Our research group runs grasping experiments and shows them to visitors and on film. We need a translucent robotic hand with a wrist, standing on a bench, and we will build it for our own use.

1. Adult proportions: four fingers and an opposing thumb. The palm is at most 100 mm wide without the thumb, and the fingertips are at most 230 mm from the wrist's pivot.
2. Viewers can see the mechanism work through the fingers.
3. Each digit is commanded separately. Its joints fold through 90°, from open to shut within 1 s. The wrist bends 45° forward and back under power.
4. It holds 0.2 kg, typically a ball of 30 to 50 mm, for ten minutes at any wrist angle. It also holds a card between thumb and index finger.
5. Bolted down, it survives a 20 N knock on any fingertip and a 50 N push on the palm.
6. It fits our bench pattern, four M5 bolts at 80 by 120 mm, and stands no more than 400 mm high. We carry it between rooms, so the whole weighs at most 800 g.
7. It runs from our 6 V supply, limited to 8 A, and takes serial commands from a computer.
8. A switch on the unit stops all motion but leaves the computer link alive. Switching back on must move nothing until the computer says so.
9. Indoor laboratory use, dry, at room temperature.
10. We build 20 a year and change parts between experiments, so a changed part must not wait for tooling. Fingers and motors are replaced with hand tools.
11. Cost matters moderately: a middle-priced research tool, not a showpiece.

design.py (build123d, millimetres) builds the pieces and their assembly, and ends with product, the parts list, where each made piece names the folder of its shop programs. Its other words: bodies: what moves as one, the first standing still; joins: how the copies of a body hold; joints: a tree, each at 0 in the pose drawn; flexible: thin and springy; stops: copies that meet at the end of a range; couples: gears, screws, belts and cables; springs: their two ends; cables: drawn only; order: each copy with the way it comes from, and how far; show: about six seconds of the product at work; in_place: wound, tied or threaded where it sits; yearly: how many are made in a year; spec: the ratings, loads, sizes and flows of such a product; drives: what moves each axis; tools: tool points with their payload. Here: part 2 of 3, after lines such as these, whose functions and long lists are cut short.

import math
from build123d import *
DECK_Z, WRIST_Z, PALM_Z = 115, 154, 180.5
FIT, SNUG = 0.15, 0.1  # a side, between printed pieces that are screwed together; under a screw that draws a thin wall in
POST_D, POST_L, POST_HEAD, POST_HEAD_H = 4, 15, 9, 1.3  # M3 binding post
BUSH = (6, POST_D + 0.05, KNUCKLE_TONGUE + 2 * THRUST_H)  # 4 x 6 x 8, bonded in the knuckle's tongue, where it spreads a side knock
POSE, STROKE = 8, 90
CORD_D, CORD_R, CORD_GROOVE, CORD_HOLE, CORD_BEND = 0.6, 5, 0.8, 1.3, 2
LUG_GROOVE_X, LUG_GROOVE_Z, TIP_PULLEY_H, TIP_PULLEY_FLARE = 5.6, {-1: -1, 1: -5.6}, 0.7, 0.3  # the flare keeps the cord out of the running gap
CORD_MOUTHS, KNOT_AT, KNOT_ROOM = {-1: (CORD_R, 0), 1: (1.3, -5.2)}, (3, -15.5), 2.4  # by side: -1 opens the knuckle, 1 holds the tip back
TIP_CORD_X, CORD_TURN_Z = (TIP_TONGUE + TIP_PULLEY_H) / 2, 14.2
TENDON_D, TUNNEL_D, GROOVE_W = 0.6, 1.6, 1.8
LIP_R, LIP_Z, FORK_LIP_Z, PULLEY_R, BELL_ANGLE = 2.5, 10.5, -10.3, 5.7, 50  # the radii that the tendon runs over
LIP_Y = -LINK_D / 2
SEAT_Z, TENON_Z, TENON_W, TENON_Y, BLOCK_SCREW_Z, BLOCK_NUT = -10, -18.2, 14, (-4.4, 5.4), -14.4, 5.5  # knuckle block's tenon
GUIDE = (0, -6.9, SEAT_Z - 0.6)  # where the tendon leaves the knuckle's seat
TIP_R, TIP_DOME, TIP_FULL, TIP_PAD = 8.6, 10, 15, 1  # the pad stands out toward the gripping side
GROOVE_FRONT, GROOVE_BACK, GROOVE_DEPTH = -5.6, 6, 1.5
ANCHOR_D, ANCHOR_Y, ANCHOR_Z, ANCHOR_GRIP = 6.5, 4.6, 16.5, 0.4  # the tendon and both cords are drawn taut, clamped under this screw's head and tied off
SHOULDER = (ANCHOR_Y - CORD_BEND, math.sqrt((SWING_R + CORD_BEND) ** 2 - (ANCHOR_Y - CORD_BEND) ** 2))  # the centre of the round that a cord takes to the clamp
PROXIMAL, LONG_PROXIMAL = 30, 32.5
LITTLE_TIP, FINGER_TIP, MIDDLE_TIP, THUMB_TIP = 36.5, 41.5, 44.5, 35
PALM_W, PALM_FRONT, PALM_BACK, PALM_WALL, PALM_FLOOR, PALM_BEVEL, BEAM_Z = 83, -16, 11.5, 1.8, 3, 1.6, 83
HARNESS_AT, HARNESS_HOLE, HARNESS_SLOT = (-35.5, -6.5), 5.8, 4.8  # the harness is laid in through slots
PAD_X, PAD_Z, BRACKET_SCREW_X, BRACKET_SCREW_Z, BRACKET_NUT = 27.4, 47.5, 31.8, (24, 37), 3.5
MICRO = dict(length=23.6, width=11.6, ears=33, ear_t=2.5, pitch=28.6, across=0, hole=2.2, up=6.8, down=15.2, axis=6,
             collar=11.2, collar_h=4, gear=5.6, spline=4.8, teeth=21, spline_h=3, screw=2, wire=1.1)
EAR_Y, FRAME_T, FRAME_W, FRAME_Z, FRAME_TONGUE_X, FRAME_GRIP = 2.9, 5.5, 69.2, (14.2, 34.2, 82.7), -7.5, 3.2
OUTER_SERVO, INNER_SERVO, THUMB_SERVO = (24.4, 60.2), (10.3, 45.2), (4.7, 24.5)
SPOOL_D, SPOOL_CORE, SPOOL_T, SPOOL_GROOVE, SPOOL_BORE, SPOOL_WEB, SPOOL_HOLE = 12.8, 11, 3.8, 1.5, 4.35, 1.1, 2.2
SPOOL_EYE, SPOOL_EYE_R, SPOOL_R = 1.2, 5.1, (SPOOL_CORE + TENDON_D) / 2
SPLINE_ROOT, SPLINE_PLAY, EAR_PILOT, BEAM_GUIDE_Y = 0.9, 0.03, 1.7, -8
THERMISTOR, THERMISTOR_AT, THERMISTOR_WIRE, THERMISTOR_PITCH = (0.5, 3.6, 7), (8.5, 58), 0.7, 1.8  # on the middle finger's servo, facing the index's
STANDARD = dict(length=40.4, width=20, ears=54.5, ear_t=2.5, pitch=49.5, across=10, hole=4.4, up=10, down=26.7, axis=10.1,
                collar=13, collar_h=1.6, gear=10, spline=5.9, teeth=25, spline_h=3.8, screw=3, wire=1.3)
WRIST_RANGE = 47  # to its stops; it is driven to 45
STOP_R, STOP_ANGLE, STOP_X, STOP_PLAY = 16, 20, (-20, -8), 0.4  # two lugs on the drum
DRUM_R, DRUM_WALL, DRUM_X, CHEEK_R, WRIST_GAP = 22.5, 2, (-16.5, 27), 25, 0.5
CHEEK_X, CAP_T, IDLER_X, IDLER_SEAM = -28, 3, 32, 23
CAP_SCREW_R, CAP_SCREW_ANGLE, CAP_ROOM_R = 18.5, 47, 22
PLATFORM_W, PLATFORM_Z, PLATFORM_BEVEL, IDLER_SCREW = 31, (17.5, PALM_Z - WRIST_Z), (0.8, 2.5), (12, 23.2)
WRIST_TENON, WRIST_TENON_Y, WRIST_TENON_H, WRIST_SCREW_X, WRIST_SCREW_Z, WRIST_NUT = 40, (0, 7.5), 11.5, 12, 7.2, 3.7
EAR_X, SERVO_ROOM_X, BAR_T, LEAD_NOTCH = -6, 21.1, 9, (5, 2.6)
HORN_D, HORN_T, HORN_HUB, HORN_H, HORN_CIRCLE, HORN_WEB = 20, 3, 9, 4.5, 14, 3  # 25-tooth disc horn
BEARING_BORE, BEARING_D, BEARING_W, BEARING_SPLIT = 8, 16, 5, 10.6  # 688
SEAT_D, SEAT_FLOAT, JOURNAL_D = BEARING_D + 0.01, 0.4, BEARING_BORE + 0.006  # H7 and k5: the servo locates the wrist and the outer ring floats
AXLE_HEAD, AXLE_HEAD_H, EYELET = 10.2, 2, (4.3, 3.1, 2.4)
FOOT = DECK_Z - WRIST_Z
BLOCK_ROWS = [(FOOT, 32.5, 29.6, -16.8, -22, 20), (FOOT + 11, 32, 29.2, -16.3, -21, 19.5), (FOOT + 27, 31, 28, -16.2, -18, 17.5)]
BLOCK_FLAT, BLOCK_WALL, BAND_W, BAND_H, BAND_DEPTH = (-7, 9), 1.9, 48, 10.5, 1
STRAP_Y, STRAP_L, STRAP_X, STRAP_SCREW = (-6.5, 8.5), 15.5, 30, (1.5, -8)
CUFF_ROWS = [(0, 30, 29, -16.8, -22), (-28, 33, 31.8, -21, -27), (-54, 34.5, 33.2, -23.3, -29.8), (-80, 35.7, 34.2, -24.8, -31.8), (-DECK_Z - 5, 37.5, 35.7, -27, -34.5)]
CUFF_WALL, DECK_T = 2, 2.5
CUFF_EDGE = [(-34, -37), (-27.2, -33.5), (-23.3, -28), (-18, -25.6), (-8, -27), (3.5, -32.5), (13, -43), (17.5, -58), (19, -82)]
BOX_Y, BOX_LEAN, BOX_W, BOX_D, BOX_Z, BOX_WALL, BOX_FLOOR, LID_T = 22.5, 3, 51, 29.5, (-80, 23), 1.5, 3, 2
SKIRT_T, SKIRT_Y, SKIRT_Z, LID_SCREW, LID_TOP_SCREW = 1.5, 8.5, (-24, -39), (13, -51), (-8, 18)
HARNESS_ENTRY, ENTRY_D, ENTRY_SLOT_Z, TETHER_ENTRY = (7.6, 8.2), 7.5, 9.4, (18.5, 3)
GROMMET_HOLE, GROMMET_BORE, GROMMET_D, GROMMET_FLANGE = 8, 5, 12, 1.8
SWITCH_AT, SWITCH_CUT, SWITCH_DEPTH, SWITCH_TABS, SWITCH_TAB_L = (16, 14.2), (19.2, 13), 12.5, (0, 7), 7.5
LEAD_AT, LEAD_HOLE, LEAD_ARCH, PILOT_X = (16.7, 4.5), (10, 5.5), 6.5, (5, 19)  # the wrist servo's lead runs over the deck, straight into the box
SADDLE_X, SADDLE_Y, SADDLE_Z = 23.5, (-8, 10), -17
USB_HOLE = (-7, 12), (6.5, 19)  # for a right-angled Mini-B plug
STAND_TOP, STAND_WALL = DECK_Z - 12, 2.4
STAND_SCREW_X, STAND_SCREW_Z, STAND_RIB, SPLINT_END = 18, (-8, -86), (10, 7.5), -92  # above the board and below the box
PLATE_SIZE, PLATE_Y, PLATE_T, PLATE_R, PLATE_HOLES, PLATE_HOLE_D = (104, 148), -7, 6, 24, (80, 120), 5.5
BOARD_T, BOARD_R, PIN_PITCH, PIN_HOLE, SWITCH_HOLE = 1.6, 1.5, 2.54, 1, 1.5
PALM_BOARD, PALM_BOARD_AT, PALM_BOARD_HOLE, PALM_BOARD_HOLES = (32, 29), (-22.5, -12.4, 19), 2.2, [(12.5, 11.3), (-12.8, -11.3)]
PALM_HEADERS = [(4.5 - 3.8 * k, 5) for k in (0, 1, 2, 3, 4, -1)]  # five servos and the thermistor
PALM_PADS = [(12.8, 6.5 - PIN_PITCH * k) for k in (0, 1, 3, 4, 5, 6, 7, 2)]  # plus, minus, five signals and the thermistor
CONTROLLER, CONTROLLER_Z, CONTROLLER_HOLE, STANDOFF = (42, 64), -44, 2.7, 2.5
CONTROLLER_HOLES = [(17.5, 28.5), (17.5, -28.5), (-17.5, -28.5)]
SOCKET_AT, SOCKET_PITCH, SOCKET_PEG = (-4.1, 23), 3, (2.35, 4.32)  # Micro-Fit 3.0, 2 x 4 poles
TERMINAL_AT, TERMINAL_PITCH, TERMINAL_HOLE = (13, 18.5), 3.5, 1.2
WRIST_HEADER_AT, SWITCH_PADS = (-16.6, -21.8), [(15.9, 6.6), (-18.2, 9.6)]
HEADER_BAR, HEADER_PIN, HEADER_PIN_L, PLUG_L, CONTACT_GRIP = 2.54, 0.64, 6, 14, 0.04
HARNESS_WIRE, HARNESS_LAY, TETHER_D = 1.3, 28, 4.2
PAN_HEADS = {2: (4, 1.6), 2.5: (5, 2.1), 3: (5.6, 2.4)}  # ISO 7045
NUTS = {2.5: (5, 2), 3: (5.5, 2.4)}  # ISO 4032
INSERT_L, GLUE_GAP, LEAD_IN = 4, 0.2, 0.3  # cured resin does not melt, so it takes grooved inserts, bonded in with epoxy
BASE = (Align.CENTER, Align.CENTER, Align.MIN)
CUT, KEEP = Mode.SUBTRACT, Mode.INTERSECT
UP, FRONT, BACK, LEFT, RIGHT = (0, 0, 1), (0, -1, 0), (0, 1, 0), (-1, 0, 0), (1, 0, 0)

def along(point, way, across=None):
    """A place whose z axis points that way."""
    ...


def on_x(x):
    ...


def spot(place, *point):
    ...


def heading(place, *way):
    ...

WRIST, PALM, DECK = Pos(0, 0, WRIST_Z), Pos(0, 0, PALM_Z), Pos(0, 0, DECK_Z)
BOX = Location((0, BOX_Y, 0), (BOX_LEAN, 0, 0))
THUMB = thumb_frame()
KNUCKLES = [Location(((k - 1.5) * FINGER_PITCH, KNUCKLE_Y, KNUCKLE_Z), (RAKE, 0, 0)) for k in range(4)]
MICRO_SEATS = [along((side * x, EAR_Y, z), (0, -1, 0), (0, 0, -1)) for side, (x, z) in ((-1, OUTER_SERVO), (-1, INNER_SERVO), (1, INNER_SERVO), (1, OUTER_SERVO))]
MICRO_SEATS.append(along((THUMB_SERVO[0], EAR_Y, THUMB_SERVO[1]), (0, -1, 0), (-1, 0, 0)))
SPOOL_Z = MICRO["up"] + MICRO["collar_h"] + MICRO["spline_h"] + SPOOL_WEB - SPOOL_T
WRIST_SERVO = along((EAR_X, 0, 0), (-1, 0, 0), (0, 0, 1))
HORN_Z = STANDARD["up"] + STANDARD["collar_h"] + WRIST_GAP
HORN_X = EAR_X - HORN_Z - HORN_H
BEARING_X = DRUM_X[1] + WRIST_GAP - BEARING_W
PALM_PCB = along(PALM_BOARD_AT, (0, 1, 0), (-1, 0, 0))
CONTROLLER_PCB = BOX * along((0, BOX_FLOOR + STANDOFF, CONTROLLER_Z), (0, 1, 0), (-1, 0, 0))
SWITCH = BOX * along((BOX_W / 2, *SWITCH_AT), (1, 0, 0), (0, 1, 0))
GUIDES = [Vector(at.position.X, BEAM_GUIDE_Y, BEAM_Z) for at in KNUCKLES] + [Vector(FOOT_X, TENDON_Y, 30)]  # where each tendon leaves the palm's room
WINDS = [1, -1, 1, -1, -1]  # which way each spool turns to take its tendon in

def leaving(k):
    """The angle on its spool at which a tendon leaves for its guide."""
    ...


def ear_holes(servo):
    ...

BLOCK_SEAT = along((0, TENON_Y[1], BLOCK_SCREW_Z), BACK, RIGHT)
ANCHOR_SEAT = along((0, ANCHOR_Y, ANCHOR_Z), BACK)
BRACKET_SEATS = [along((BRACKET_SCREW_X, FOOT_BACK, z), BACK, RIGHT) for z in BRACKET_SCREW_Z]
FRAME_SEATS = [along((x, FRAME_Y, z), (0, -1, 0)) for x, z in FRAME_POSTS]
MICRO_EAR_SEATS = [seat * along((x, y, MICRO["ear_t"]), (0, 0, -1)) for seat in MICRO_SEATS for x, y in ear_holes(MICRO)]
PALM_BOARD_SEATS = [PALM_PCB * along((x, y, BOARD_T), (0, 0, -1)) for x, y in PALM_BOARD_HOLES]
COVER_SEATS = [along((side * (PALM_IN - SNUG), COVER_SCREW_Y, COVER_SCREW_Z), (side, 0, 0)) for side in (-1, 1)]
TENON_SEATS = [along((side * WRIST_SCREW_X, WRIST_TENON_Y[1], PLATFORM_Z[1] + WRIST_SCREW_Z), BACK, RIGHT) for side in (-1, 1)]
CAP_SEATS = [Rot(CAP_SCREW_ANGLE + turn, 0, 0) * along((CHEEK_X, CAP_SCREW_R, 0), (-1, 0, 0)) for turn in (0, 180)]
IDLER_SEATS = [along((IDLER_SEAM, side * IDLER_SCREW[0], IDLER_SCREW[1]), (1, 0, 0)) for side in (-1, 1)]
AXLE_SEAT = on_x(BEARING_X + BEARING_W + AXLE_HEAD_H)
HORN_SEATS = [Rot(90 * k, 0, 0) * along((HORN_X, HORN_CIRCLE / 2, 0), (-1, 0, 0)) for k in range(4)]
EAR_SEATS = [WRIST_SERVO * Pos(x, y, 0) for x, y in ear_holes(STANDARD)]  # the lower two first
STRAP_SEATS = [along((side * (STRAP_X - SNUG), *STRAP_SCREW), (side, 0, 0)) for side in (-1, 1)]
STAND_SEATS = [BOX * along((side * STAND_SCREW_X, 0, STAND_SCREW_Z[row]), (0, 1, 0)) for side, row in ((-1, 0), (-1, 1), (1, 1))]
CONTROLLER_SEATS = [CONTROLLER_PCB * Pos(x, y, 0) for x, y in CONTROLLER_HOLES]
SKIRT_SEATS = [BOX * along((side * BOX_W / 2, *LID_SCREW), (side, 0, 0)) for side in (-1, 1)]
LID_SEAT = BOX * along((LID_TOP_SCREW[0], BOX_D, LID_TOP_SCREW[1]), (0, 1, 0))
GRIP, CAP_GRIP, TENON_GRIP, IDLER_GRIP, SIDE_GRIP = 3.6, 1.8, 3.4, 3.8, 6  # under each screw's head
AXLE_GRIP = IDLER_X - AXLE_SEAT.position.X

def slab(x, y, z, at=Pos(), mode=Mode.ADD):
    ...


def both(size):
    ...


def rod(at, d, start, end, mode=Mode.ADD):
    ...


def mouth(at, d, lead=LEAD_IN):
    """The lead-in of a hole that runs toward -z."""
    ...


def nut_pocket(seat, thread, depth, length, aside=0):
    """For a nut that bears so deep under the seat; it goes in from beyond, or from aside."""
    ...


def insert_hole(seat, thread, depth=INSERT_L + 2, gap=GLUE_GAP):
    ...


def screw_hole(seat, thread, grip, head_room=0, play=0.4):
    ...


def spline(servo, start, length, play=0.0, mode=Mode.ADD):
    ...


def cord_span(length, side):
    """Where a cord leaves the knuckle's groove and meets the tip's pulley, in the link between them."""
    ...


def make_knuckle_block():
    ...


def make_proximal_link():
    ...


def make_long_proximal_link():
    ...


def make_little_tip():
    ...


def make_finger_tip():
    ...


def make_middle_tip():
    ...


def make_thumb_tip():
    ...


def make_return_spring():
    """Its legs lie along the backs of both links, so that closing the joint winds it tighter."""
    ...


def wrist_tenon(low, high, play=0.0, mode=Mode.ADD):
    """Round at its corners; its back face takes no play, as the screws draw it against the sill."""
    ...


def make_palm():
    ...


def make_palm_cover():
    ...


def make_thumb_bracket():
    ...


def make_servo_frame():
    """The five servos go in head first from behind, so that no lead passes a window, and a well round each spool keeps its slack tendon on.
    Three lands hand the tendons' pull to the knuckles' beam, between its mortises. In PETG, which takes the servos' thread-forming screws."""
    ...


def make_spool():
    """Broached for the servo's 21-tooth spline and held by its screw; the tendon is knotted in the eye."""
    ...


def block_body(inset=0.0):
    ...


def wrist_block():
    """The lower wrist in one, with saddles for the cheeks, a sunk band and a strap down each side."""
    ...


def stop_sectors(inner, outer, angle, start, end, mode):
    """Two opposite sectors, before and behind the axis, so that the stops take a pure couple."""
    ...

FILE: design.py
def make_wrist_housing():
    block, room = wrist_block(), block_body(BLOCK_WALL + BAND_DEPTH)
    case_top, case_bottom = STANDARD["axis"] + 0.3, STANDARD["axis"] - STANDARD["length"] - 0.3
    with BuildPart() as housing:
        add(block)
        rod(on_x(0), 2 * DRUM_R, *DRUM_X)
        slab((-50, DRUM_X[0]), both(80), (-70, 30), mode=CUT)
        with BuildPart(mode=Mode.PRIVATE) as hollow:  # open to the side and below, with a bar under each ear of the servo
            add(room)
            rod(on_x(0), 2 * (DRUM_R - DRUM_WALL), -20, SERVO_ROOM_X)
            slab((SERVO_ROOM_X, 40), both(80), (-70, 30), mode=CUT)
            slab((EAR_X, EAR_X + BAR_T), both(80), (case_top, 30), mode=CUT)
            slab((EAR_X, EAR_X + BAR_T), both(80), (-70, case_bottom), mode=CUT)
        add(hollow.part, mode=CUT)
        stop_sectors(STOP_R, DRUM_R - 0.3, STOP_ANGLE, *STOP_X, Mode.ADD)
        with BuildSketch(Plane.YZ.offset(EAR_X - 1)):  # the servo's lead passes the upper bar
            with Locations((0, case_top)):
                RectangleRounded(LEAD_NOTCH[0], 2 * LEAD_NOTCH[1], 1.5)
        extrude(amount=BAR_T + 2, mode=CUT)
        with BuildSketch(Plane.XZ.offset(-BLOCK_FLAT[1])):  # and an arch in the back wall comes down over it
            with Locations((LEAD_AT[0], FOOT)):
                RectangleRounded(LEAD_ARCH, 2 * LEAD_AT[1] + LEAD_HOLE[1], 2)
        extrude(amount=-DRUM_R, mode=CUT)
        for seat in EAR_SEATS:
            insert_hole(seat, 3, 7.5)
        rod(on_x(0), SEAT_D, BEARING_X - SEAT_FLOAT, 30, CUT)
        rod(on_x(0), BEARING_D - 2.5, 10, 30, CUT)
        mouth(on_x(DRUM_X[1]), SEAT_D, 0.4)
    return housing.part


def make_wrist_side_block():
    block, room = wrist_block(), block_body(BLOCK_WALL + BAND_DEPTH + FIT)
    bar_top = STANDARD["axis"] - STANDARD["length"] - 0.3
    with BuildPart() as side:
        add(block)
        slab((DRUM_X[0], 50), both(80), (-70, 30), mode=CUT)
        low_room = room & Solid.make_box(1, 80, bar_top - FOOT, Plane((DRUM_X[0], -40, FOOT)))
        extrude(low_room.faces().sort_by(Axis.X)[0], amount=EAR_X - STANDARD["ear_t"] - DRUM_X[0], dir=(1, 0, 0))  # pilot
        for seat in EAR_SEATS[:2]:
            screw_hole(seat, 3, SIDE_GRIP, 25)
    return side.part


def platform(start, end):
    with BuildSketch(Plane.YZ.offset(start), mode=Mode.PRIVATE) as profile:
        low, top, half = *PLATFORM_Z, PLATFORM_W / 2
        under, rise = PLATFORM_BEVEL
        Polygon((under - half, low), (half - under, low), (half, low + rise), (half, top), (-half, top), (-half, low + rise), align=None)
        fillet(profile.vertices().group_by(Axis.Y)[-1], 1.5)
    extrude(profile.sketch, amount=end - start)


def make_wrist_yoke():
    inner, web = DRUM_X[0] - WRIST_GAP, HORN_X - HORN_WEB
    with BuildPart() as yoke:
        platform(CHEEK_X, IDLER_SEAM)
        rod(on_x(0), 2 * (DRUM_R + WRIST_GAP), inner, 40, CUT)
        rod(on_x(0), 2 * CHEEK_R, CHEEK_X, inner)
        wrist_tenon(PLATFORM_Z[1] - 1, PLATFORM_Z[1] + WRIST_TENON_H)
        chamfer(yoke.faces().sort_by(Axis.Z)[-1].edges(), 0.6)
        with BuildSketch(Plane.YZ.offset(CHEEK_X)):  # room under the cap
            Circle(CAP_ROOM_R)
            with PolarLocations(CAP_SCREW_R + 2, 2, CAP_SCREW_ANGLE):
                SlotCenterToCenter(4, 7, mode=CUT)
        extrude(amount=web - CHEEK_X, mode=CUT)
        rod(on_x(0), 29, inner - 1.3, inner + 1, CUT)  # clear of the servo's gear cover
        stop_sectors(STOP_R - STOP_PLAY, DRUM_R + 0.1, STOP_ANGLE + 2 * WRIST_RANGE, STOP_X[0] - STOP_PLAY, inner + 0.2, CUT)
        rod(on_x(0), HORN_D + 0.2, HORN_X, inner, CUT)
        mouth(on_x(inner - 1.3), HORN_D + 0.2, 0.5)
        rod(on_x(0), 6.4, CHEEK_X, inner, CUT)
        for seat in HORN_SEATS:
            screw_hole(seat, 3, HORN_WEB)
        for seat in CAP_SEATS + IDLER_SEATS:
            insert_hole(seat, 2.5)
        for seat in TENON_SEATS:
            nut_pocket(seat, 3, WRIST_NUT, WRIST_TENON_Y[1] - WRIST_NUT)
    return yoke.part


def make_idler_cheek():
    inner = DRUM_X[1] + WRIST_GAP
    with BuildPart() as cheek:
        rod(on_x(0), 2 * CHEEK_R, inner, IDLER_X)
        fillet(cheek.edges().filter_by(GeomType.CIRCLE).sort_by(Axis.X)[-1], 1.5)
        platform(IDLER_SEAM, IDLER_X)
        rod(on_x(0), 2 * (DRUM_R + WRIST_GAP), 0, inner, CUT)
        rod(on_x(0), BEARING_D + 2, inner - 1, inner + 0.6, CUT)  # only the inner ring touches
        rod(AXLE_SEAT, AXLE_HEAD + 0.1, -AXLE_HEAD_H, 0, CUT)
        mouth(along((inner + 0.6, 0, 0), (-1, 0, 0)), AXLE_HEAD + 0.1)
        screw_hole(AXLE_SEAT, 3, AXLE_GRIP)
        for seat in IDLER_SEATS:
            screw_hole(seat, 2.5, IDLER_GRIP, 8)
    return cheek.part


def make_stub_axle():
    """Carries the idler cheek in the bearing."""
    tip, length = JOURNAL_D / 2 - LEAD_IN, BEARING_W + AXLE_HEAD_H
    with BuildPart() as axle:
        with BuildSketch(Plane.XZ):
            Polygon((1.5, 0), (tip, 0), (JOURNAL_D / 2, LEAD_IN), (JOURNAL_D / 2, BEARING_W), (AXLE_HEAD / 2, BEARING_W), (AXLE_HEAD / 2, length), (1.5, length), align=None)
        revolve(axis=Axis.Z)
    return axle.part


def make_cheek_cap():
    with BuildPart() as cap:
        rod(on_x(0), 2 * CHEEK_R, CHEEK_X - CAP_T, CHEEK_X)
        fillet(cap.edges().filter_by(GeomType.CIRCLE).sort_by(Axis.X)[0], 1.5)
        with BuildSketch(Plane.YZ.offset(CHEEK_X)):  # pilot
            Circle(CAP_ROOM_R - FIT)
            Circle(CAP_ROOM_R - 2, mode=CUT)
            with PolarLocations(CAP_SCREW_R + 2, 2, CAP_SCREW_ANGLE):
                SlotCenterToCenter(4, 7.4, mode=CUT)
        extrude(amount=1.5)
        rod(on_x(0), HORN_D + 3, CHEEK_X - 0.8, CHEEK_X, CUT)  # room for the horn's screws
        for seat in CAP_SEATS:
            screw_hole(seat, 2.5, CAP_GRIP, 3)
    return cap.part


# ---------------------------------------------------------------- forearm
def cuff_section(z, side, corner, corner_y, front, inset):
    back = BOX_Y - z * math.tan(math.radians(BOX_LEAN)) - inset + CUFF_WALL
    side, corner, corner_y, front, heel = side - inset, corner - inset * 0.9, corner_y + inset * 0.7, front + inset, BOX_W / 2 - 0.5 - inset * 0.7
    with BuildSketch(Plane.XY.offset(z), mode=Mode.PRIVATE) as section:
        with BuildLine():
            ThreePointArc((-corner, corner_y), (0, front), (corner, corner_y))
            ThreePointArc((corner, corner_y), (side, -2), (heel, back))
            Line((heel, back), (-heel, back))
            ThreePointArc((-heel, back), (-side, -2), (-corner, corner_y))
        make_face()
    return section.sketch


def cuff_body(inset):
    with BuildPart(mode=Mode.PRIVATE) as body:
        loft([cuff_section(*row, inset) for row in CUFF_ROWS])
    return body.part


def make_forearm_socket():
    outside, inside, wrist_room = cuff_body(0), cuff_body(CUFF_WALL), block_body(BLOCK_WALL + BAND_DEPTH + FIT)
    half, low, top = BOX_W / 2, *BOX_Z
    with BuildPart() as socket:
        add(outside)
        with BuildPart(mode=Mode.PRIVATE) as hollow:
            add(inside)
            slab(both(80), both(80), (-DECK_T, 1), mode=CUT)
            for side in (-1, 1):  # a block behind each strap, which sits in a notch of the stand
                slab((side * SADDLE_X, side * 40), SADDLE_Y, (SADDLE_Z, 1), mode=CUT)
        add(hollow.part, mode=CUT)
        slab(both(100), both(100), (-DECK_Z - 10, low + 3), mode=CUT)
        with BuildSketch(Plane.YZ):  # cut away in front and at the sides, leaving a splint down the back
            with BuildLine():
                Spline(*CUFF_EDGE)
                Polyline(CUFF_EDGE[-1], (-40, CUFF_EDGE[-1][1]), (-40, CUFF_EDGE[0][1]), CUFF_EDGE[0])
            make_face()
        extrude(amount=50, both=True, mode=CUT)
        for side, seat in zip((-1, 1), STRAP_SEATS):
            slab((seat.position.X, side * 40), (STRAP_Y[0] - FIT, STRAP_Y[1] + FIT), (-STRAP_L - FIT, 1), mode=CUT)
            insert_hole(seat, 3, 7)
        add(Pos(0, 0, -FOOT) * (wrist_room & Solid.make_box(PILOT_X[1] - PILOT_X[0], 80, 1.5, Plane((PILOT_X[0], -40, FOOT)))))  # pilot

        # the controller's box
        with BuildSketch(Plane(BOX * Plane.XZ.location)) as outline:
            with Locations((0, (low + top) / 2)):
                RectangleRounded(BOX_W, top - low, 2.5)
        extrude(amount=-BOX_D)
        with BuildSketch(Plane(BOX * Plane.XZ.location)):  # its floor runs on as a tab for the stand's screws
            with Locations((0, SPLINT_END)):
                RectangleRounded(BOX_W, 2 * (low - SPLINT_END), 5, align=(Align.CENTER, Align.MIN))
        extrude(amount=-BOX_FLOOR)
        with BuildSketch(Plane(BOX * Plane.XZ.offset(-BOX_FLOOR).location)):
            with Locations((0, (low + top) / 2)):
                RectangleRounded(BOX_W - 2 * BOX_WALL, top - low - 2 * BOX_WALL, 1)
        extrude(amount=-BOX_D, mode=CUT)
        for seat in CONTROLLER_SEATS:
            rod(seat, 6, -STANDOFF - 0.5, 0)
            insert_hole(seat, 2.5, 6)
        slab((-18, 2), (CONTROLLER[1] / 2 - 2, CONTROLLER[1] / 2), (-STANDOFF - 0.5, 0), CONTROLLER_PCB)  # rest under the harness socket
        for seat in SKIRT_SEATS:
            rod(seat, 7, -4.3, -0.5)
            insert_hole(seat, 2.5)
        slab((LID_TOP_SCREW[0] - 3.3, LID_TOP_SCREW[0] + 3.3), (BOX_D - 7, BOX_D), (LID_TOP_SCREW[1] - 3.3, top - 0.5), BOX)
        insert_hole(LID_SEAT, 2.5, 8)
        for seat in STAND_SEATS:
            screw_hole(seat, 3, BOX_FLOOR)
            mouth(seat * Pos(0, 0, BOX_FLOOR), 3.4, 1.66)
        entry = BOX * along((-half, *HARNESS_ENTRY), (-1, 0, 0))
        rod(entry, ENTRY_D, -BOX_WALL - 0.5, 1, CUT)
        mouth(entry, ENTRY_D, 0.6)
        slab((-half - 1, BOX_WALL - half + 0.5), (HARNESS_ENTRY[0] - 1.5, BOX_D + 1), (ENTRY_SLOT_Z, ENTRY_SLOT_Z + HARNESS_SLOT), BOX, CUT)
        rod(BOX * along((-half, *TETHER_ENTRY), (-1, 0, 0)), GROMMET_HOLE, -BOX_WALL - 0.5, 1, CUT)
        slab(both(SWITCH_CUT[0]), both(SWITCH_CUT[1]), (-BOX_WALL - 0.5, 1), SWITCH, CUT)
        with BuildSketch(Plane(BOX * Plane.XZ.offset(1).location)):  # the wrist servo's plug is pushed through here from the open deck
            with Locations(LEAD_AT):
                RectangleRounded(*LEAD_HOLE, 2)
        extrude(amount=-BOX_FLOOR - 2, mode=CUT)
        slab(*USB_HOLE, (low - 1, low + 2), BOX, CUT)
    return socket.part


def make_box_lid():
    half, low, top = BOX_W / 2, *BOX_Z
    with BuildPart() as lid:
        with BuildSketch(Plane(BOX * Plane.XZ.offset(-BOX_D).location)):
            with Locations((0, (low + top) / 2)):
                RectangleRounded(BOX_W, top - low, 2.5)
        extrude(amount=-LID_T)
        for side in (-1, 1):  # a skirt over the lower half of each side
            with BuildSketch(Plane(BOX * Plane.YZ.offset(side * half).location)):
                with BuildLine():
                    back = BOX_D + LID_T
                    Polyline((SKIRT_Y, SKIRT_Z[1]), (SKIRT_Y, low + 2.5), (back, low + 2.5), (back, SKIRT_Z[0]))
                    Spline((back, SKIRT_Z[0]), (SKIRT_Y, SKIRT_Z[1]), tangents=((-1, -0.3), (-0.15, -1)))
                make_face()
            extrude(amount=SKIRT_T, dir=(side, 0, 0))
        with BuildSketch(Plane(BOX * Plane.XZ.offset(-BOX_D).location)):  # pilots in the ends of the box
            with Locations((10, top - BOX_WALL - FIT - 0.8), (0, low + BOX_WALL + FIT + 0.8)):
                Rectangle(20, 1.6)
        extrude(amount=1.5)
        slab((-half, BOX_WALL - half + 0.6), (HARNESS_ENTRY[0] + ENTRY_D / 2 + 0.5, BOX_D), (ENTRY_SLOT_Z + FIT, ENTRY_SLOT_Z + HARNESS_SLOT - FIT), BOX)  # shuts the harness's slot
        for seat in SKIRT_SEATS:
            screw_hole(seat, 2.5, SKIRT_T)
        screw_hole(LID_SEAT, 2.5, LID_T)
    return lid.part


def make_stand():
    """A dummy forearm on a foot plate."""
    inset = CUFF_WALL + 0.3
    outside, inside = cuff_body(inset), cuff_body(inset + STAND_WALL)
    with BuildPart() as stand:
        with BuildSketch():
            with Locations((0, PLATE_Y)):
                RectangleRounded(*PLATE_SIZE, PLATE_R)
                with GridLocations(*PLATE_HOLES, 2, 2):
                    Circle(PLATE_HOLE_D / 2, mode=CUT)
        extrude(amount=PLATE_T)
        chamfer(stand.faces().sort_by(Axis.Z)[-1].outer_wire().edges(), 1.5)
        add(DECK * outside)
        add(DECK * inside, mode=CUT)
        slab(both(200), both(200), (STAND_TOP, DECK_Z + 5), mode=CUT)
        for seat in STAND_SEATS[::2]:  # the splint is screwed to two ribs
            x, top = seat.position.X, max(seat.position.Z + 3.5, STAND_TOP - DECK_Z - 0.5)
            slab((x - STAND_RIB[0] / 2, x + STAND_RIB[0] / 2), (-STAND_RIB[1], 0), (-DECK_Z - 5, top), DECK * BOX)
        slab(both(200), (SADDLE_Y[0] - 0.6, SADDLE_Y[1] + 0.6), (SADDLE_Z, 0), DECK, CUT)
        slab(both(200), both(200), (-20, 0), mode=CUT)
        for seat in STAND_SEATS:
            insert_hole(DECK * seat, 3, 8, 0)
    return stand.part


# ---------------------------------------------------------------- boards
def header_pins(at, across=False):
    return [(at[0] + k * PIN_PITCH * across, at[1] + k * PIN_PITCH * (not across)) for k in (-1, 0, 1)]


SOCKET_PINS = [(SOCKET_AT[0] + (k // 2 - 1.5) * SOCKET_PITCH, SOCKET_AT[1] - k % 2 * SOCKET_PITCH) for k in range(8)]
TERMINAL_PINS = [(TERMINAL_AT[0] + (1.5 - k) * TERMINAL_PITCH, TERMINAL_AT[1]) for k in range(4)]


def board(size, holes):
    with BuildPart() as plate:
        with BuildSketch():
            RectangleRounded(*size, BOARD_R)
            for points, d in holes:
                with Locations(*points):
                    Circle(d / 2, mode=CUT)
        extrude(amount=BOARD_T)
    return plate.part


def make_palm_board():
    return board(PALM_BOARD, [(PALM_BOARD_HOLES, PALM_BOARD_HOLE), (PALM_PADS + [p for at in PALM_HEADERS for p in header_pins(at)], PIN_HOLE)])


def make_controller_board():
    pegs = [(SOCKET_AT[0] + side * SOCKET_PEG[0], SOCKET_AT[1] + SOCKET_PEG[1]) for side in (-1, 1)]
    return board(CONTROLLER, [(CONTROLLER_HOLES, CONTROLLER_HOLE), (SOCKET_PINS + header_pins(WRIST_HEADER_AT, True), PIN_HOLE), (TERMINAL_PINS, TERMINAL_HOLE),
                              (SWITCH_PADS, SWITCH_HOLE), (pegs, 3)])


# ---------------------------------------------------------------- bought parts
def servo_case(s):
    middle = s["axis"] - s["length"] / 2
    with BuildPart() as case:
        with BuildSketch(Plane.XY.offset(-s["down"])):
            with Locations((middle, 0)):
                RectangleRounded(s["length"], s["width"], s["width"] * 0.05)
        extrude(amount=s["up"] + s["down"])
        with BuildSketch():
            with Locations((middle, 0)):
                RectangleRounded(s["ears"], s["width"], s["width"] * 0.08)
            with Locations(*ear_holes(s)):
                Circle(s["hole"] / 2, mode=CUT)
        extrude(amount=s["ear_t"])
        top = s["up"] + s["collar_h"]
        rod(Pos(), s["collar"], s["up"], top)
        rod(Pos(-s["collar"] / 2 - s["gear"] * 0.15, 0, 0), s["gear"], s["up"], top)
        rod(Pos(), s["spline"] + 0.1, top - 2, top, CUT)
        slab((s["axis"] - 1.5, s["axis"] + 1), both(3 * s["wire"] + 0.6), both(s["wire"] + 0.6), Pos(0, 0, 4 - s["down"]), CUT)  # the lead's outlet
    return case.part


def servo_output(s):
    top = s["up"] + s["collar_h"] + s["spline_h"]
    with BuildPart() as output:
        rod(Pos(), s["spline"], top - s["spline_h"] - 2, top - s["spline_h"])
        spline(s, top - s["spline_h"], s["spline_h"])
        rod(Pos(), s["screw"], top - s["spline_h"] - 1, top, CUT)
    return output.part


def make_finger_servo_case():
    return servo_case(MICRO)


def make_finger_servo_output():
    return servo_output(MICRO)


def make_wrist_servo_case():
    return servo_case(STANDARD)


def make_wrist_servo_output():
    return servo_output(STANDARD)


def make_wrist_horn():
    with BuildPart() as horn:
        rod(Pos(), HORN_HUB, 0, HORN_H)
        rod(Pos(), HORN_D, HORN_H - HORN_T, HORN_H)
        spline(STANDARD, 0, STANDARD["spline_h"] - WRIST_GAP, SPLINE_PLAY, CUT)
        rod(Pos(), 3.2, 0, HORN_H, CUT)
        for k in range(4):
            rod(Rot(0, 0, 90 * k) * Pos(HORN_CIRCLE / 2, 0, 0), 3, HORN_H - HORN_T, HORN_H, CUT)
    return horn.part


def ring(outside, bore, length):
    with BuildPart() as part:
        with BuildSketch():
            Circle(outside / 2)
            Circle(bore / 2, mode=CUT)
        extrude(amount=length)
    return part.part


def domed_head(d, height, rim):
    with BuildSketch(Plane.XZ, mode=Mode.PRIVATE) as profile:
        with BuildLine():
            Polyline((d * 0.28, height), (0, height), (0, 0), (d / 2, 0), (d / 2, rim))
            SagittaArc((d / 2, rim), (d * 0.28, height), -(height - rim) * 0.18)
        make_face()
    revolve(profile.sketch, axis=Axis.Z)


def pan_screw(d, length, head=None, point=0.0):
    across, height = head or PAN_HEADS[d]
    with BuildPart() as screw:
        domed_head(across, height, height * 0.45)
        rod(Pos(), d, -length, 0)
        chamfer(screw.edges().filter_by(GeomType.CIRCLE).sort_by(Axis.Z)[0], point or d * 0.12)
        for turn in (0, 90):
            slab(both(d), both(d * 0.22), (height * 0.4, height), Rot(0, 0, turn), CUT)
    return screw.part


def washer_head_screw(d, length, across):
    with BuildPart() as screw:
        add(pan_screw(d, length))
        rod(Pos(), across, 0, 0.6)
    return screw.part


def hexagon_nut(d):
    flats, height = NUTS[d]
    with BuildPart() as nut:
        Cylinder(flats * 0.6, height, align=BASE)
        chamfer(nut.edges().filter_by(GeomType.CIRCLE), flats * 0.1 - 0.01)
        with BuildSketch():
            RegularPolygon(flats / 2, 6, major_radius=False)
            Circle(d / 2, mode=CUT)
        extrude(amount=height, mode=KEEP)
    return nut.part


def countersunk_screw(d, length):
    with BuildPart() as screw:
        rod(Pos(), d, -length, 0)
        with Locations((0, 0, -0.62 * d)):
            Cone(d / 2, 1.12 * d, 0.62 * d, align=BASE)
        with BuildSketch():
            RegularPolygon(1, 6, major_radius=False)
        extrude(amount=-1.1, mode=CUT)
    return screw.part


def post_half(d, length, bore):
    with BuildPart() as half:
        domed_head(POST_HEAD, POST_HEAD_H, 0.6)
        rod(Pos(), d, -length, 0)
        chamfer(half.edges().filter_by(GeomType.CIRCLE).sort_by(Axis.Z)[0], 0.25)
        slab(both(POST_HEAD), both(1.1), (0.5, POST_HEAD_H), mode=CUT)
        if bore:
            rod(Pos(), bore, -length, 8 - length, CUT)
    return half.part


def make_post_barrel():
    return post_half(POST_D, POST_L, 3)


def make_post_screw():
    return post_half(3, 5, 0)


def make_insert(thread, grooves=2):
    with BuildPart() as insert:
        rod(Pos(), thread + 1, -INSERT_L, 0)
        for k in range(grooves):
            with Locations((0, 0, -INSERT_L * (k + 1) / (grooves + 1))):
                Torus(thread / 2 + 0.6, 0.3, mode=CUT)
        rod(Pos(), thread, -INSERT_L, 0, CUT)
    return insert.part


def make_servo_header():
    with BuildPart() as header:
        slab(both(PIN_PITCH), both(3 * PIN_PITCH), (0, HEADER_BAR))
        for x, y in header_pins((0, 0)):
            slab(both(HEADER_PIN), both(HEADER_PIN), (0, HEADER_BAR), Pos(x, y, 0), CUT)
    return header.part


def make_header_pin():
    with BuildPart() as pin:
        slab(both(HEADER_PIN), both(HEADER_PIN), (-3, HEADER_BAR + HEADER_PIN_L))
    return pin.part


def make_servo_plug():
    with BuildPart() as plug:
        slab(both(2.6), both(7.8), (HEADER_BAR, HEADER_BAR + PLUG_L))
        chamfer(plug.edges().filter_by(Axis.Z).group_by(Axis.X)[0], 0.5)
        for x, y in header_pins((0, 0)):
            slab(both(HEADER_PIN - CONTACT_GRIP), both(HEADER_PIN), (0, HEADER_BAR + 7), Pos(x, y, 0), CUT)
            rod(Pos(x, y, 0), 1.6, HEADER_BAR + HEADER_PIN_L - 0.5, HEADER_BAR + PLUG_L, CUT)
    return plug.part


def micro_fit_poles(rows):
    return [Pos((k - 1.5) * SOCKET_PITCH, 0, 2.2 + row * SOCKET_PITCH) for k in range(4) for row in range(rows)]


def make_harness_socket():
    top = 4.4 + SOCKET_PITCH
    with BuildPart() as socket:
        slab(both(15.7), (-1, 8.9), (0, top))
        slab(both(1.4), (6.5, 8), (top, top + 1.2))  # the catch
        for pole, (_, y) in zip(micro_fit_poles(2), SOCKET_PINS):
            slab(both(2.5), (2, 9), both(2.5), pole, CUT)
            rod(pole * Pos(0, y - SOCKET_AT[1], 0), 0.9, -3 - pole.position.Z, 0)
            slab(both(1), (y - SOCKET_AT[1] - 0.5, 1), both(0.6), pole)
        for side in (-1, 1):
            rod(Pos(side * SOCKET_PEG[0], SOCKET_PEG[1], 0), 2.9, -3, 0)
    return socket.part


def micro_fit_plug(rows):
    top = 4.4 + (rows - 1) * SOCKET_PITCH
    with BuildPart() as plug:
        slab(both(4 * SOCKET_PITCH + 0.8), (8.9, 16), (0, top))
        slab(both(3.4), (8.9, 15), (top, top + 2))  # the latch
        for pole in micro_fit_poles(rows):
            slab(both(2.5 + CONTACT_GRIP), (2.2, 9), both(2.5), pole)
            slab(both(2.1), (12, 16), both(2.1), pole, CUT)
    return plug.part


def make_thermistor():
    with BuildPart() as film:
        with BuildSketch(Plane.YZ):
            RectangleRounded(*THERMISTOR[1:], 0.8)
        extrude(amount=THERMISTOR[0])
    return film.part


def make_terminal_block():
    with BuildPart() as block:
        with BuildSketch(Plane.YZ):
            Polygon((-3.1, 0), (4.5, 0), (4.5, 6), (2.8, 9), (-2.6, 9), (-3.1, 6), align=None)
        extrude(amount=2 * TERMINAL_PITCH, both=True)
        for k in range(4):
            at = Pos((k - 1.5) * TERMINAL_PITCH, 0, 0)
            slab(both(2.4), (-1, 5), (1.6, 4.6), at, CUT)
            rod(at, 2.8, 7.5, 9, CUT)
            slab(both(2.6), both(0.5), (6.9, 8), at, CUT)
            rod(at, 0.9, -3.3, 0)
    return block.part

def make_switch_housing():
    with BuildPart() as housing:
        with BuildSketch():
            RectangleRounded(21, 15, 1)
        extrude(amount=2)
        slab(both(SWITCH_CUT[0] - 0.3), both(SWITCH_CUT[1] - 0.3), (-SWITCH_DEPTH, 0))
        with BuildSketch(Plane.XZ):  # snap wedges
            end = SWITCH_CUT[0] / 2 - 0.2
            Polygon((end, -0.8), (end + 0.75, -2.9), (end, -8), align=None)
            mirror(about=Plane.YZ)
        extrude(amount=2.8, both=True)
        slab(both(16.9), both(11.3), (-4.6, 3), mode=CUT)
        rod(along((0, 0, 1), (0, 1, 0)), 1.3, -6.1, 6.1, CUT)
        for x in SWITCH_TABS:
            slab(both(0.8), both(4.8), (-SWITCH_DEPTH - SWITCH_TAB_L, -SWITCH_DEPTH), Pos(x, 0, 0))
    return housing.part


def make_switch_rocker():
    with BuildPart() as rocker:
        with BuildSketch(Plane(Location((0, 0, 1), (0, 10, 0)) * Plane.XZ.location)):
            Circle(8.3)
            Polygon((0, 1.3), (8.3, 2.8), (8.3, -2), (-8.3, -2), (-8.3, 2.8), align=None, mode=KEEP)
        extrude(amount=5.5, both=True)
        rod(along((0, 0, 1), (0, 1, 0)), 1.2, -6.05, 6.05)
    return rocker.part


def make_grommet():
    with BuildPart() as grommet:
        rod(Pos(), GROMMET_D, 0, GROMMET_FLANGE)
        rod(Pos(), GROMMET_D, -BOX_WALL - GROMMET_FLANGE, -BOX_WALL)
        fillet(grommet.edges().filter_by(GeomType.CIRCLE), 0.7)
        rod(Pos(), GROMMET_HOLE, -BOX_WALL, 0)
        rod(Pos(), GROMMET_BORE, -5, 5, CUT)
    return grommet.part


def make_cable_tie():
    with BuildPart() as tie:
        rod(Pos(), TETHER_D + 2, -1.25, 1.25)
        slab((TETHER_D / 2 + 0.5, TETHER_D / 2 + 4), both(4.6), both(2.5))
        rod(Pos(), TETHER_D, -2, 2, CUT)
    return tie.part


# ---------------------------------------------------------------- where everything stands
DIGITS = ["little", "ring", "middle", "index", "thumb"]
PROXIMALS = [PROXIMAL, PROXIMAL, LONG_PROXIMAL, PROXIMAL, LONG_PROXIMAL]
TIPS = [LITTLE_TIP, FINGER_TIP, MIDDLE_TIP, FINGER_TIP, THUMB_TIP]
PROXIMAL_NAMES = ["Proximal link-1", "Proximal link-2", "Long proximal link-1", "Proximal link-3", "Long proximal link-2"]
TIP_NAMES = ["Little fingertip-1", "Fingertip-1", "Middle fingertip-1", "Fingertip-2", "Thumb tip-1"]
BLOCKS = [PALM * at for at in KNUCKLES + [THUMB]]
LINKS = [at * Rot(POSE, 0, 0) for at in BLOCKS]
ELBOWS = [at * Pos(0, 0, length) for at, length in zip(LINKS, PROXIMALS)]
ENDS = [at * Rot(POSE, 0, 0) for at in ELBOWS]
PIVOTS = [at for pair in zip(BLOCKS, ELBOWS) for at in pair]
SERVOS = [PALM * seat for seat in MICRO_SEATS]
SPOOLS = [at * Pos(0, 0, SPOOL_Z) for at in SERVOS]
PALM_TOP, CONTROLLER_TOP = PALM * PALM_PCB * Pos(0, 0, BOARD_T), DECK * CONTROLLER_PCB * Pos(0, 0, BOARD_T)
HEADERS = [PALM_TOP * Pos(*at, 0) for at in PALM_HEADERS] + [CONTROLLER_TOP * Pos(*WRIST_HEADER_AT, 0) * Rot(0, 0, 90)]
SENSOR = PALM * Pos(INNER_SERVO[0] + MICRO["width"] / 2, *THERMISTOR_AT)
IN_BOX = DECK * BOX
TETHER_PLUG = Location((112, -28, 0), (0, 0, 90))
HARNESS = [(*HARNESS_AT, PLATFORM_Z[1] + 6), (*HARNESS_AT, PLATFORM_Z[1] + 2), (*HARNESS_AT, PLATFORM_Z[1] - 2.5), (-35.5, -8.6, 15.5), (-35.5, -9.2, 8), (-35.5, -6.8, 0.5), (-37, -4, -6.5), (-41, -4, -11.5),
           (-47.5, -3.5, -14.7), (-53.5, 1, -15.4), (-53.5, 9, -13.7), (-47.5, 16, -12.7), (-40, 19.5, -14.2), (-33.8, 23, -19), (-30, 26.5, -25.2), (-25.3, 29.6, -30.3),
           (-19.5, 31.2, -33), (-13, 31.6, -33.4)]  # from the wrist's axis
HARNESS_LINE = Edge.make_spline([spot(WRIST, *p) for p in HARNESS])
BEHIND_WALL = 1 - 8.2 / HARNESS_LINE.length
TIE_TURN = 35  # the head of the harness's tie points away from the slot, at solid wall
TIES = [along(HARNESS_LINE.position_at(BEHIND_WALL), HARNESS_LINE.tangent_at(BEHIND_WALL), HARNESS_LINE.tangent_at(BEHIND_WALL).cross(Vector(BACK))) * Rot(0, 0, TIE_TURN),
        IN_BOX * along((-20.9, *TETHER_ENTRY), RIGHT, UP), PALM * along((*HARNESS_AT, PALM_FLOOR + 1.3), UP, BACK)]  # each takes a cable's pull on a wall

# what: (screw, insert's thread, frame, seats, grip, the copy or copies that hold the inserts)
FIXINGS = {
    "block": ("M2.5x12", 0, Pos(), [at * BLOCK_SEAT for at in BLOCKS], GRIP, None),
    "anchor": ("M2.5x5 washer head", 2.5, Pos(), [at * ANCHOR_SEAT for at in ENDS], ANCHOR_GRIP, TIP_NAMES),
    "bracket": ("M2.5x10", 0, PALM, BRACKET_SEATS, GRIP, None),
    "frame": ("M2.5x8", 2.5, PALM, FRAME_SEATS, FRAME_GRIP, "Palm-1"),
    "ears": ("2x8", 0, PALM, MICRO_EAR_SEATS, MICRO["ear_t"], None),
    "spool": ("M2x4", 0, Pos(), SPOOLS, SPOOL_T, None),
    "palm board": ("M2x5", 2, PALM, PALM_BOARD_SEATS, BOARD_T, "Palm-1"),
    "cover": ("M3x6", 3, PALM, COVER_SEATS, PALM_WALL + SNUG, "Palm cover-1"),
    "tenon": ("M3x10", 0, WRIST, TENON_SEATS, TENON_GRIP, None),
    "cap": ("M2.5x6", 2.5, WRIST, CAP_SEATS, CAP_GRIP, "Wrist yoke-1"),
    "idler": ("M2.5x8", 2.5, WRIST, IDLER_SEATS, IDLER_GRIP, "Wrist yoke-1"),
    "axle": ("M3x8", 0, WRIST, [AXLE_SEAT], AXLE_GRIP, None),
    "horn": ("M3x6", 0, WRIST, HORN_SEATS, HORN_WEB, None),
    "spline": ("M3x5", 0, WRIST, [WRIST_SERVO * Pos(0, 0, HORN_Z)], HORN_H, None),
    "side block": ("M3x12", 3, WRIST, EAR_SEATS[:2], SIDE_GRIP, "Wrist housing-1"),
    "wrist servo": ("M3x8", 3, WRIST, EAR_SEATS[2:], STANDARD["ear_t"], "Wrist housing-1"),
    "strap": ("M3x6", 3, DECK, STRAP_SEATS, BLOCK_ROWS[0][1] - STRAP_X + SNUG, "Forearm socket-1"),
    "stand": ("M3x8 countersunk", 3, DECK, STAND_SEATS, BOX_FLOOR, "Stand-1"),
    "controller": ("M2.5x6", 2.5, DECK, CONTROLLER_SEATS, BOARD_T, "Forearm socket-1"),
    "skirt": ("M2.5x5", 2.5, DECK, SKIRT_SEATS, SKIRT_T, "Forearm socket-1"),
    "lid": ("M2.5x6", 2.5, DECK, [LID_SEAT], LID_T, "Forearm socket-1"),
}
PLACES, SCREWS, INSERTS, HOSTS, WAYS = {}, {}, {}, {}, {}
for what, (size, thread, frame, seats, grip, hosts) in FIXINGS.items():
    for k, seat in enumerate(seats):
        for table, piece, lift in [(SCREWS, f"Screw {size}", grip)] + [(INSERTS, f"{'Heat-set insert' if hosts == 'Stand-1' else 'Insert'} M{thread}", 0)] * bool(thread):
            PLACES.setdefault(piece, []).append(frame * seat * Pos(0, 0, lift))
            name = f"{piece}-{len(PLACES[piece])}"
            table.setdefault(what, []).append(name)
            WAYS[name] = heading(frame * seat, 0, 0, 1)
            if table is INSERTS:
                HOSTS[name] = hosts if isinstance(hosts, str) else hosts[k]
# The joints that are pried take nuts, each bonded in its pocket with the inserts' epoxy. what: (thread, depth under the seat)
NUT_NAMES, NUT_HOSTS = {}, {"block": [f"Knuckle block-{k + 1}" for k in range(len(BLOCKS))], "bracket": ["Thumb bracket-1"] * 2, "tenon": ["Wrist yoke-1"] * 2}
for what, (thread, depth) in {"block": (2.5, BLOCK_NUT), "bracket": (2.5, BRACKET_NUT), "tenon": (3, WRIST_NUT)}.items():
    frame, seats = FIXINGS[what][2:4]
    for seat in seats:
        PLACES.setdefault(f"Nut M{thread}", []).append(frame * seat * Pos(0, 0, -depth - NUTS[thread][1]))
        NUT_NAMES.setdefault(what, []).append(f"Nut M{thread}-{len(PLACES[f'Nut M{thread}'])}")


def copies(piece, places):
    return [at * piece for at in places]


if __name__ == "__main__":
    assembly = Compound(children=[
        Location() * make_stand(),  # Stand-1
        DECK * make_forearm_socket(),  # Forearm socket-1
        DECK * make_box_lid(),  # Box lid-1
        WRIST * make_wrist_housing(),  # Wrist housing-1
        WRIST * make_wrist_side_block(),  # Wrist side block-1
        WRIST * make_wrist_yoke(),  # Wrist yoke-1
        WRIST * make_idler_cheek(),  # Idler cheek-1
        WRIST * on_x(BEARING_X) * make_stub_axle(),  # Stub axle-1
        WRIST * make_cheek_cap(),  # Cheek cap-1
        WRIST * WRIST_SERVO * make_wrist_servo_case(),  # Wrist servo case-1
        WRIST * WRIST_SERVO * make_wrist_servo_output(),  # Wrist servo output-1
        *copies(ring(*EYELET), [WRIST * seat for seat in EAR_SEATS]),  # Servo eyelet
        WRIST * WRIST_SERVO * Pos(0, 0, HORN_Z) * make_wrist_horn(),  # Wrist horn-1
        WRIST * on_x(BEARING_X) * ring(BEARING_D, BEARING_SPLIT + 0.1, BEARING_W),  # Bearing outer ring-1
        WRIST * on_x(BEARING_X) * ring(BEARING_SPLIT, BEARING_BORE, BEARING_W),  # Bearing inner ring-1
        PALM * make_palm(),  # Palm-1
        PALM * make_palm_cover(),  # Palm cover-1
        PALM * make_thumb_bracket(),  # Thumb bracket-1
        PALM * make_servo_frame(),  # Servo frame-1
        *copies(make_finger_servo_case(), SERVOS),  # Finger servo case
        *copies(make_finger_servo_output(), SERVOS),  # Finger servo output
        SENSOR * make_thermistor(),  # Thermistor-1
        *copies(make_spool(), SPOOLS),  # Spool
        *copies(make_knuckle_block(), BLOCKS),  # Knuckle block
        *copies(make_proximal_link(), [LINKS[0], LINKS[1], LINKS[3]]),  # Proximal link
        *copies(make_long_proximal_link(), [LINKS[2], LINKS[4]]),  # Long proximal link
        *copies(ring(*BUSH), [at * on_x(-BUSH[2] / 2) for at in LINKS]),  # Knuckle bush
        ENDS[0] * make_little_tip(),  # Little fingertip-1
        *copies(make_finger_tip(), [ENDS[1], ENDS[3]]),  # Fingertip
        ENDS[2] * make_middle_tip(),  # Middle fingertip-1
        ENDS[4] * make_thumb_tip(),  # Thumb tip-1
        *copies(make_return_spring(), ELBOWS),  # Return spring
        *copies(make_post_barrel(), [at * on_x(POST_L / 2) for at in PIVOTS]),  # Post barrel
        *copies(make_post_screw(), [at * Rot(35, 0, 0) * along((-POST_L / 2, 0, 0), (-1, 0, 0), (0, 0, 1)) for at in PIVOTS]),  # Post screw
        PALM * PALM_PCB * make_palm_board(),  # Palm board-1
        DECK * CONTROLLER_PCB * make_controller_board(),  # Controller board-1
        *copies(make_servo_header(), HEADERS),  # Servo header
        *copies(make_header_pin(), [at * Pos(x, y, 0) for at in HEADERS for x, y in header_pins((0, 0))]),  # Header pin
        *copies(make_servo_plug(), HEADERS),  # Servo plug
        CONTROLLER_TOP * Pos(*SOCKET_AT, 0) * make_harness_socket(),  # Harness socket-1
        CONTROLLER_TOP * Pos(*SOCKET_AT, 0) * micro_fit_plug(2),  # Harness plug-1
        CONTROLLER_TOP * Pos(*TERMINAL_AT, 0) * make_terminal_block(),  # Terminal block-1
        TETHER_PLUG * micro_fit_plug(1),  # Tether plug-1
        DECK * SWITCH * make_switch_housing(),  # Switch housing-1
        DECK * SWITCH * make_switch_rocker(),  # Switch rocker-1
        IN_BOX * along((-BOX_W / 2, *TETHER_ENTRY), (-1, 0, 0)) * make_grommet(),  # Grommet-1
        *copies(make_cable_tie(), TIES),  # Cable tie
        *copies(pan_screw(2, 4), PLACES["Screw M2x4"]),  # Screw M2x4
        *copies(pan_screw(2, 5), PLACES["Screw M2x5"]),  # Screw M2x5
        *copies(pan_screw(2, 8, (3.8, 1.66), 0.8), PLACES["Screw 2x8"]),  # Screw 2x8
        *copies(pan_screw(2.5, 5), PLACES["Screw M2.5x5"]),  # Screw M2.5x5
        *copies(pan_screw(2.5, 6), PLACES["Screw M2.5x6"]),  # Screw M2.5x6
        *copies(pan_screw(2.5, 8), PLACES["Screw M2.5x8"]),  # Screw M2.5x8
        *copies(pan_screw(2.5, 10), PLACES["Screw M2.5x10"]),  # Screw M2.5x10
        *copies(pan_screw(2.5, 12), PLACES["Screw M2.5x12"]),  # Screw M2.5x12
        *copies(washer_head_screw(2.5, 5, ANCHOR_D), PLACES["Screw M2.5x5 washer head"]),  # Screw M2.5x5 washer head
        *copies(pan_screw(3, 5), PLACES["Screw M3x5"]),  # Screw M3x5
        *copies(pan_screw(3, 6), PLACES["Screw M3x6"]),  # Screw M3x6
        *copies(pan_screw(3, 8), PLACES["Screw M3x8"]),  # Screw M3x8
        *copies(pan_screw(3, 10), PLACES["Screw M3x10"]),  # Screw M3x10
        *copies(pan_screw(3, 12), PLACES["Screw M3x12"]),  # Screw M3x12
        *copies(countersunk_screw(3, 8), PLACES["Screw M3x8 countersunk"]),  # Screw M3x8 countersunk
        *copies(hexagon_nut(2.5), PLACES["Nut M2.5"]),  # Nut M2.5
        *copies(hexagon_nut(3), PLACES["Nut M3"]),  # Nut M3
        *copies(make_insert(2), PLACES["Insert M2"]),  # Insert M2
        *copies(make_insert(2.5), PLACES["Insert M2.5"]),  # Insert M2.5
        *copies(make_insert(3), PLACES["Insert M3"]),  # Insert M3
        *copies(make_insert(3, 0), PLACES["Heat-set insert M3"]),  # Heat-set insert M3
    ])


# ---------------------------------------------------------------- tendons and wiring
def laid(points, bend):
    """Points and directions along straight runs that are joined by bends of that radius; a point is (body, place)."""
    out = [[points[0][0], points[0][1], (points[1][1] - points[0][1]).normalized()]]
    for (_, a), (body, b), (_, c) in zip(points, points[1:], points[2:]):
        come, go = (b - a).normalized(), (c - b).normalized()
        reach = min(bend * math.tan(math.radians(come.get_angle(go)) / 2), (b - out[-1][1]).length, (c - b).length)
        for place, way in ((b - come * reach, come), (b + go * reach, go)):
            if (place - out[-1][1]).length > 0.2:
                out.append([body, place, way])
    if (points[-1][1] - out[-1][1]).length > 0.2:
        out.append([*points[-1], (points[-1][1] - points[-2][1]).normalized()])
    return out


def run(body, frame, *points):
    return [(body, spot(frame, *point)) for point in points]


def smooth(body, frame, *points):
    """Points and directions along an easy curve."""
    places = [spot(frame, *point) for point in points]
    curve = Edge.make_spline(places)
    return [[body, place, curve.tangent_at(place)] for place in places]


def cable(d, finish, through):
    return {"d": d, "finish": finish, "through": [[body, [round(v, 2) for v in place], [round(v, 3) for v in way]] for body, place, way in through]}


def tendon(k):
    """From its spool through the palm and both links, over the fingertip and down to its clamp."""
    name, block, link, end, length = DIGITS[k], BLOCKS[k], LINKS[k], ENDS[k], TIPS[k]
    groove, leaves = SPOOLS[k] * Pos(0, 0, SPOOL_T / 2), leaving(k)
    wound = (-WINDS[k] * leaves) % 360
    turns = [groove * Rot(0, 0, leaves + WINDS[k] * wound * step / 8) for step in range(8, -1, -1)]
    through = [[f"{name} spool" if at is turns[0] else "hand", spot(at, SPOOL_R, 0, 0), heading(at, 0, -WINDS[k], 0)] for at in turns]
    middle, half = (GROOVE_FRONT + GROOVE_BACK) / 2, (GROOVE_BACK - GROOVE_FRONT + TENDON_D) / 2 + 0.1
    bridge, clamp = LIP_Y + LIP_R + TENDON_D / 2, ANCHOR_Y + TENDON_D / 2
    through += laid([("hand", through[-1][1]), ("hand", spot(PALM, *GUIDES[k])), *run("hand", block, GUIDE),
                     *run(f"{name} proximal", link, (0, -PULLEY_R - TENDON_D, 1), (0, bridge, LIP_Z), (0, bridge, PROXIMALS[k] + FORK_LIP_Z)),
                     *run(f"{name} tip", end, (0, -PULLEY_R - TENDON_D, 0), (0, bridge, LIP_Z), (0, middle - half, length - TIP_FULL))], LIP_R + TENDON_D / 2)[1:-1]
    rise = TIP_FULL - GROOVE_DEPTH + TENDON_D / 2 + 0.1
    for angle in map(math.radians, range(0, 151, 30)):
        through.append([f"{name} tip", spot(end, 0, middle - half * math.cos(angle), length - TIP_FULL + rise * math.sin(angle)),
                        heading(end, 0, half * math.sin(angle), rise * math.cos(angle)).normalized()])
    through.append([f"{name} tip", spot(end, 0, middle + half, ANCHOR_Z + 8), heading(end, 0, -0.1, -1).normalized()])
    through.append([f"{name} tip", spot(end, 0, clamp, ANCHOR_Z + ANCHOR_D / 2 - 0.5), heading(end, 0, -0.2, -1).normalized()])
    return cable(TENDON_D, "#8a5f4a plastic", through)


def coupling_cord(k, side):
    """From its knot in the knuckle block round the lug, across the link, round the tip's pulley and up to the clamp."""
    name, block, link, end = DIGITS[k], BLOCKS[k], LINKS[k], ENDS[k]
    leaves, meets = cord_span(PROXIMALS[k], side)
    lean, x, back = math.degrees(math.asin(2 * CORD_R / PROXIMALS[k])), side * LUG_GROOVE_X, ANCHOR_Y + CORD_D / 2

    def wrap(body, frame, x, start, stop):
        """Corners round a pulley, between two angles from its top toward the gripping side."""
        steps = math.ceil(abs(stop - start) / 35)
        step = (stop - start) / steps
        return [(body, spot(frame * Rot(start + step * (n + 0.5), 0, 0), x, 0, CORD_R / math.cos(math.radians(step / 2)))) for n in range(steps)]

    points = run("hand", block, (x, *KNOT_AT))
    if side > 0:
        points += run("hand", block, (x, CORD_MOUTHS[side][0] - 0.1, CORD_MOUTHS[side][1] - 0.3)) + wrap("hand", block, x, 165, 90 - lean + POSE)
    else:
        points += wrap("hand", block, x, -97, lean - 90 + POSE)
    points += run(f"{name} proximal", link, leaves + (meets - leaves) * 0.3, leaves + (meets - leaves) * 0.7)
    x = side * TIP_CORD_X
    if side > 0:
        points += wrap(f"{name} tip", end, x, -90 - lean - POSE, -90)
    else:
        points += wrap(f"{name} tip", end, x, 90 + lean - POSE, 26) + run(f"{name} tip", end, (x, back, SHOULDER[1] - 1.45))
    points += run(f"{name} tip", end, (x, back, CORD_TURN_Z - 1.2), (side * (ANCHOR_D / 2 - 0.2), back, CORD_TURN_Z + 0.3))
    return cable(CORD_D, "#efe9d2 plastic", laid(points, CORD_BEND + CORD_D / 2))


LEAD_COLOURS = ["#f2cf1d plastic", "#d8261c plastic", "#4a2c1c plastic"]  # signal, plus, minus
LEAD_LEVELS, LOOP_Y, LOOP_Z = [14.8, 13.8, 12.8, 16.2, 14.8], (16.8, 9.4), 14.5
LEAD_WAYS = [[(-20, 44), (-20, 37), (-27, 31)], [(-20, 35), (-23.2, 30)], [(-8, 34), (-19.4, 32)], [(17.7, 47), (17.7, 35.5), (-8, 35.5), (-15.6, 31)], [(-11.8, 24.5)]]


def finger_lead(k, core):
    """One of a servo's three wires, behind the frame to its pin; its loop lets the board be lifted out to unplug it."""
    step = (1 - core) * MICRO["wire"]
    outlet, clear = [(PALM.inverse() * SERVOS[k] * Pos(MICRO["axis"] + out, step, 4 - MICRO["down"])).position for out in (-1.2, 3.5)]
    pin = (PALM.inverse() * HEADERS[k] * Pos(0, (core - 1) * PIN_PITCH, HEADER_BAR + HEADER_PIN_L)).position
    way = [(x, LEAD_LEVELS[k] + step, z) for x, z in LEAD_WAYS[k]]
    loop = [(pin.X + step, y, LOOP_Z) for y in LOOP_Y] + [(pin.X + step / 2, LOOP_Y[1], pin.Z), (pin.X, pin.Y + 7, pin.Z)]
    return cable(MICRO["wire"], LEAD_COLOURS[core], laid(run("hand", PALM, outlet, clear, *way, *loop, pin), 3.6))


def thermistor_lead(side):
    """Down between two servos and across behind the frame, to an outer pin of its plug."""
    start = (PALM.inverse() * SENSOR * Pos(THERMISTOR[0], side * THERMISTOR_PITCH / 2, -THERMISTOR[2] / 2)).position
    pin = (PALM.inverse() * HEADERS[5] * Pos(0, side * PIN_PITCH, HEADER_BAR + HEADER_PIN_L)).position
    way = [(start.X + 0.7, start.Y, 34), (pin.X + side * 0.4, start.Y, 34), (pin.X + side * 0.4, start.Y, pin.Z)]
    return cable(THERMISTOR_WIRE, "white plastic", laid(run("hand", PALM, start, *way, pin), 2.4))


def wrist_lead(k, finish):
    """Over the servo, down the front of the drum, back along the deck and straight into the box."""
    step = (k - 1) * STANDARD["wire"]
    (x, level), top = LEAD_AT, STANDARD["axis"]
    pin = (IN_BOX.inverse() * HEADERS[-1] * Pos(0, (k - 1) * PIN_PITCH, HEADER_BAR + HEADER_PIN_L)).position
    points = run("forearm", WRIST, (x, step, top - 1.2), (x + step, 0, top + 5), (x + step, -9, top + 5), (x + step, -14, 7), (x + step, -14, -21), (x + step, -13, FOOT + level))
    points += run("forearm", IN_BOX, (x + step, BOX_D - 1.2, level - 1), (pin.X, BOX_D - 1.2, pin.Z), pin)
    return cable(STANDARD["wire"], finish, laid(points, 4.5))
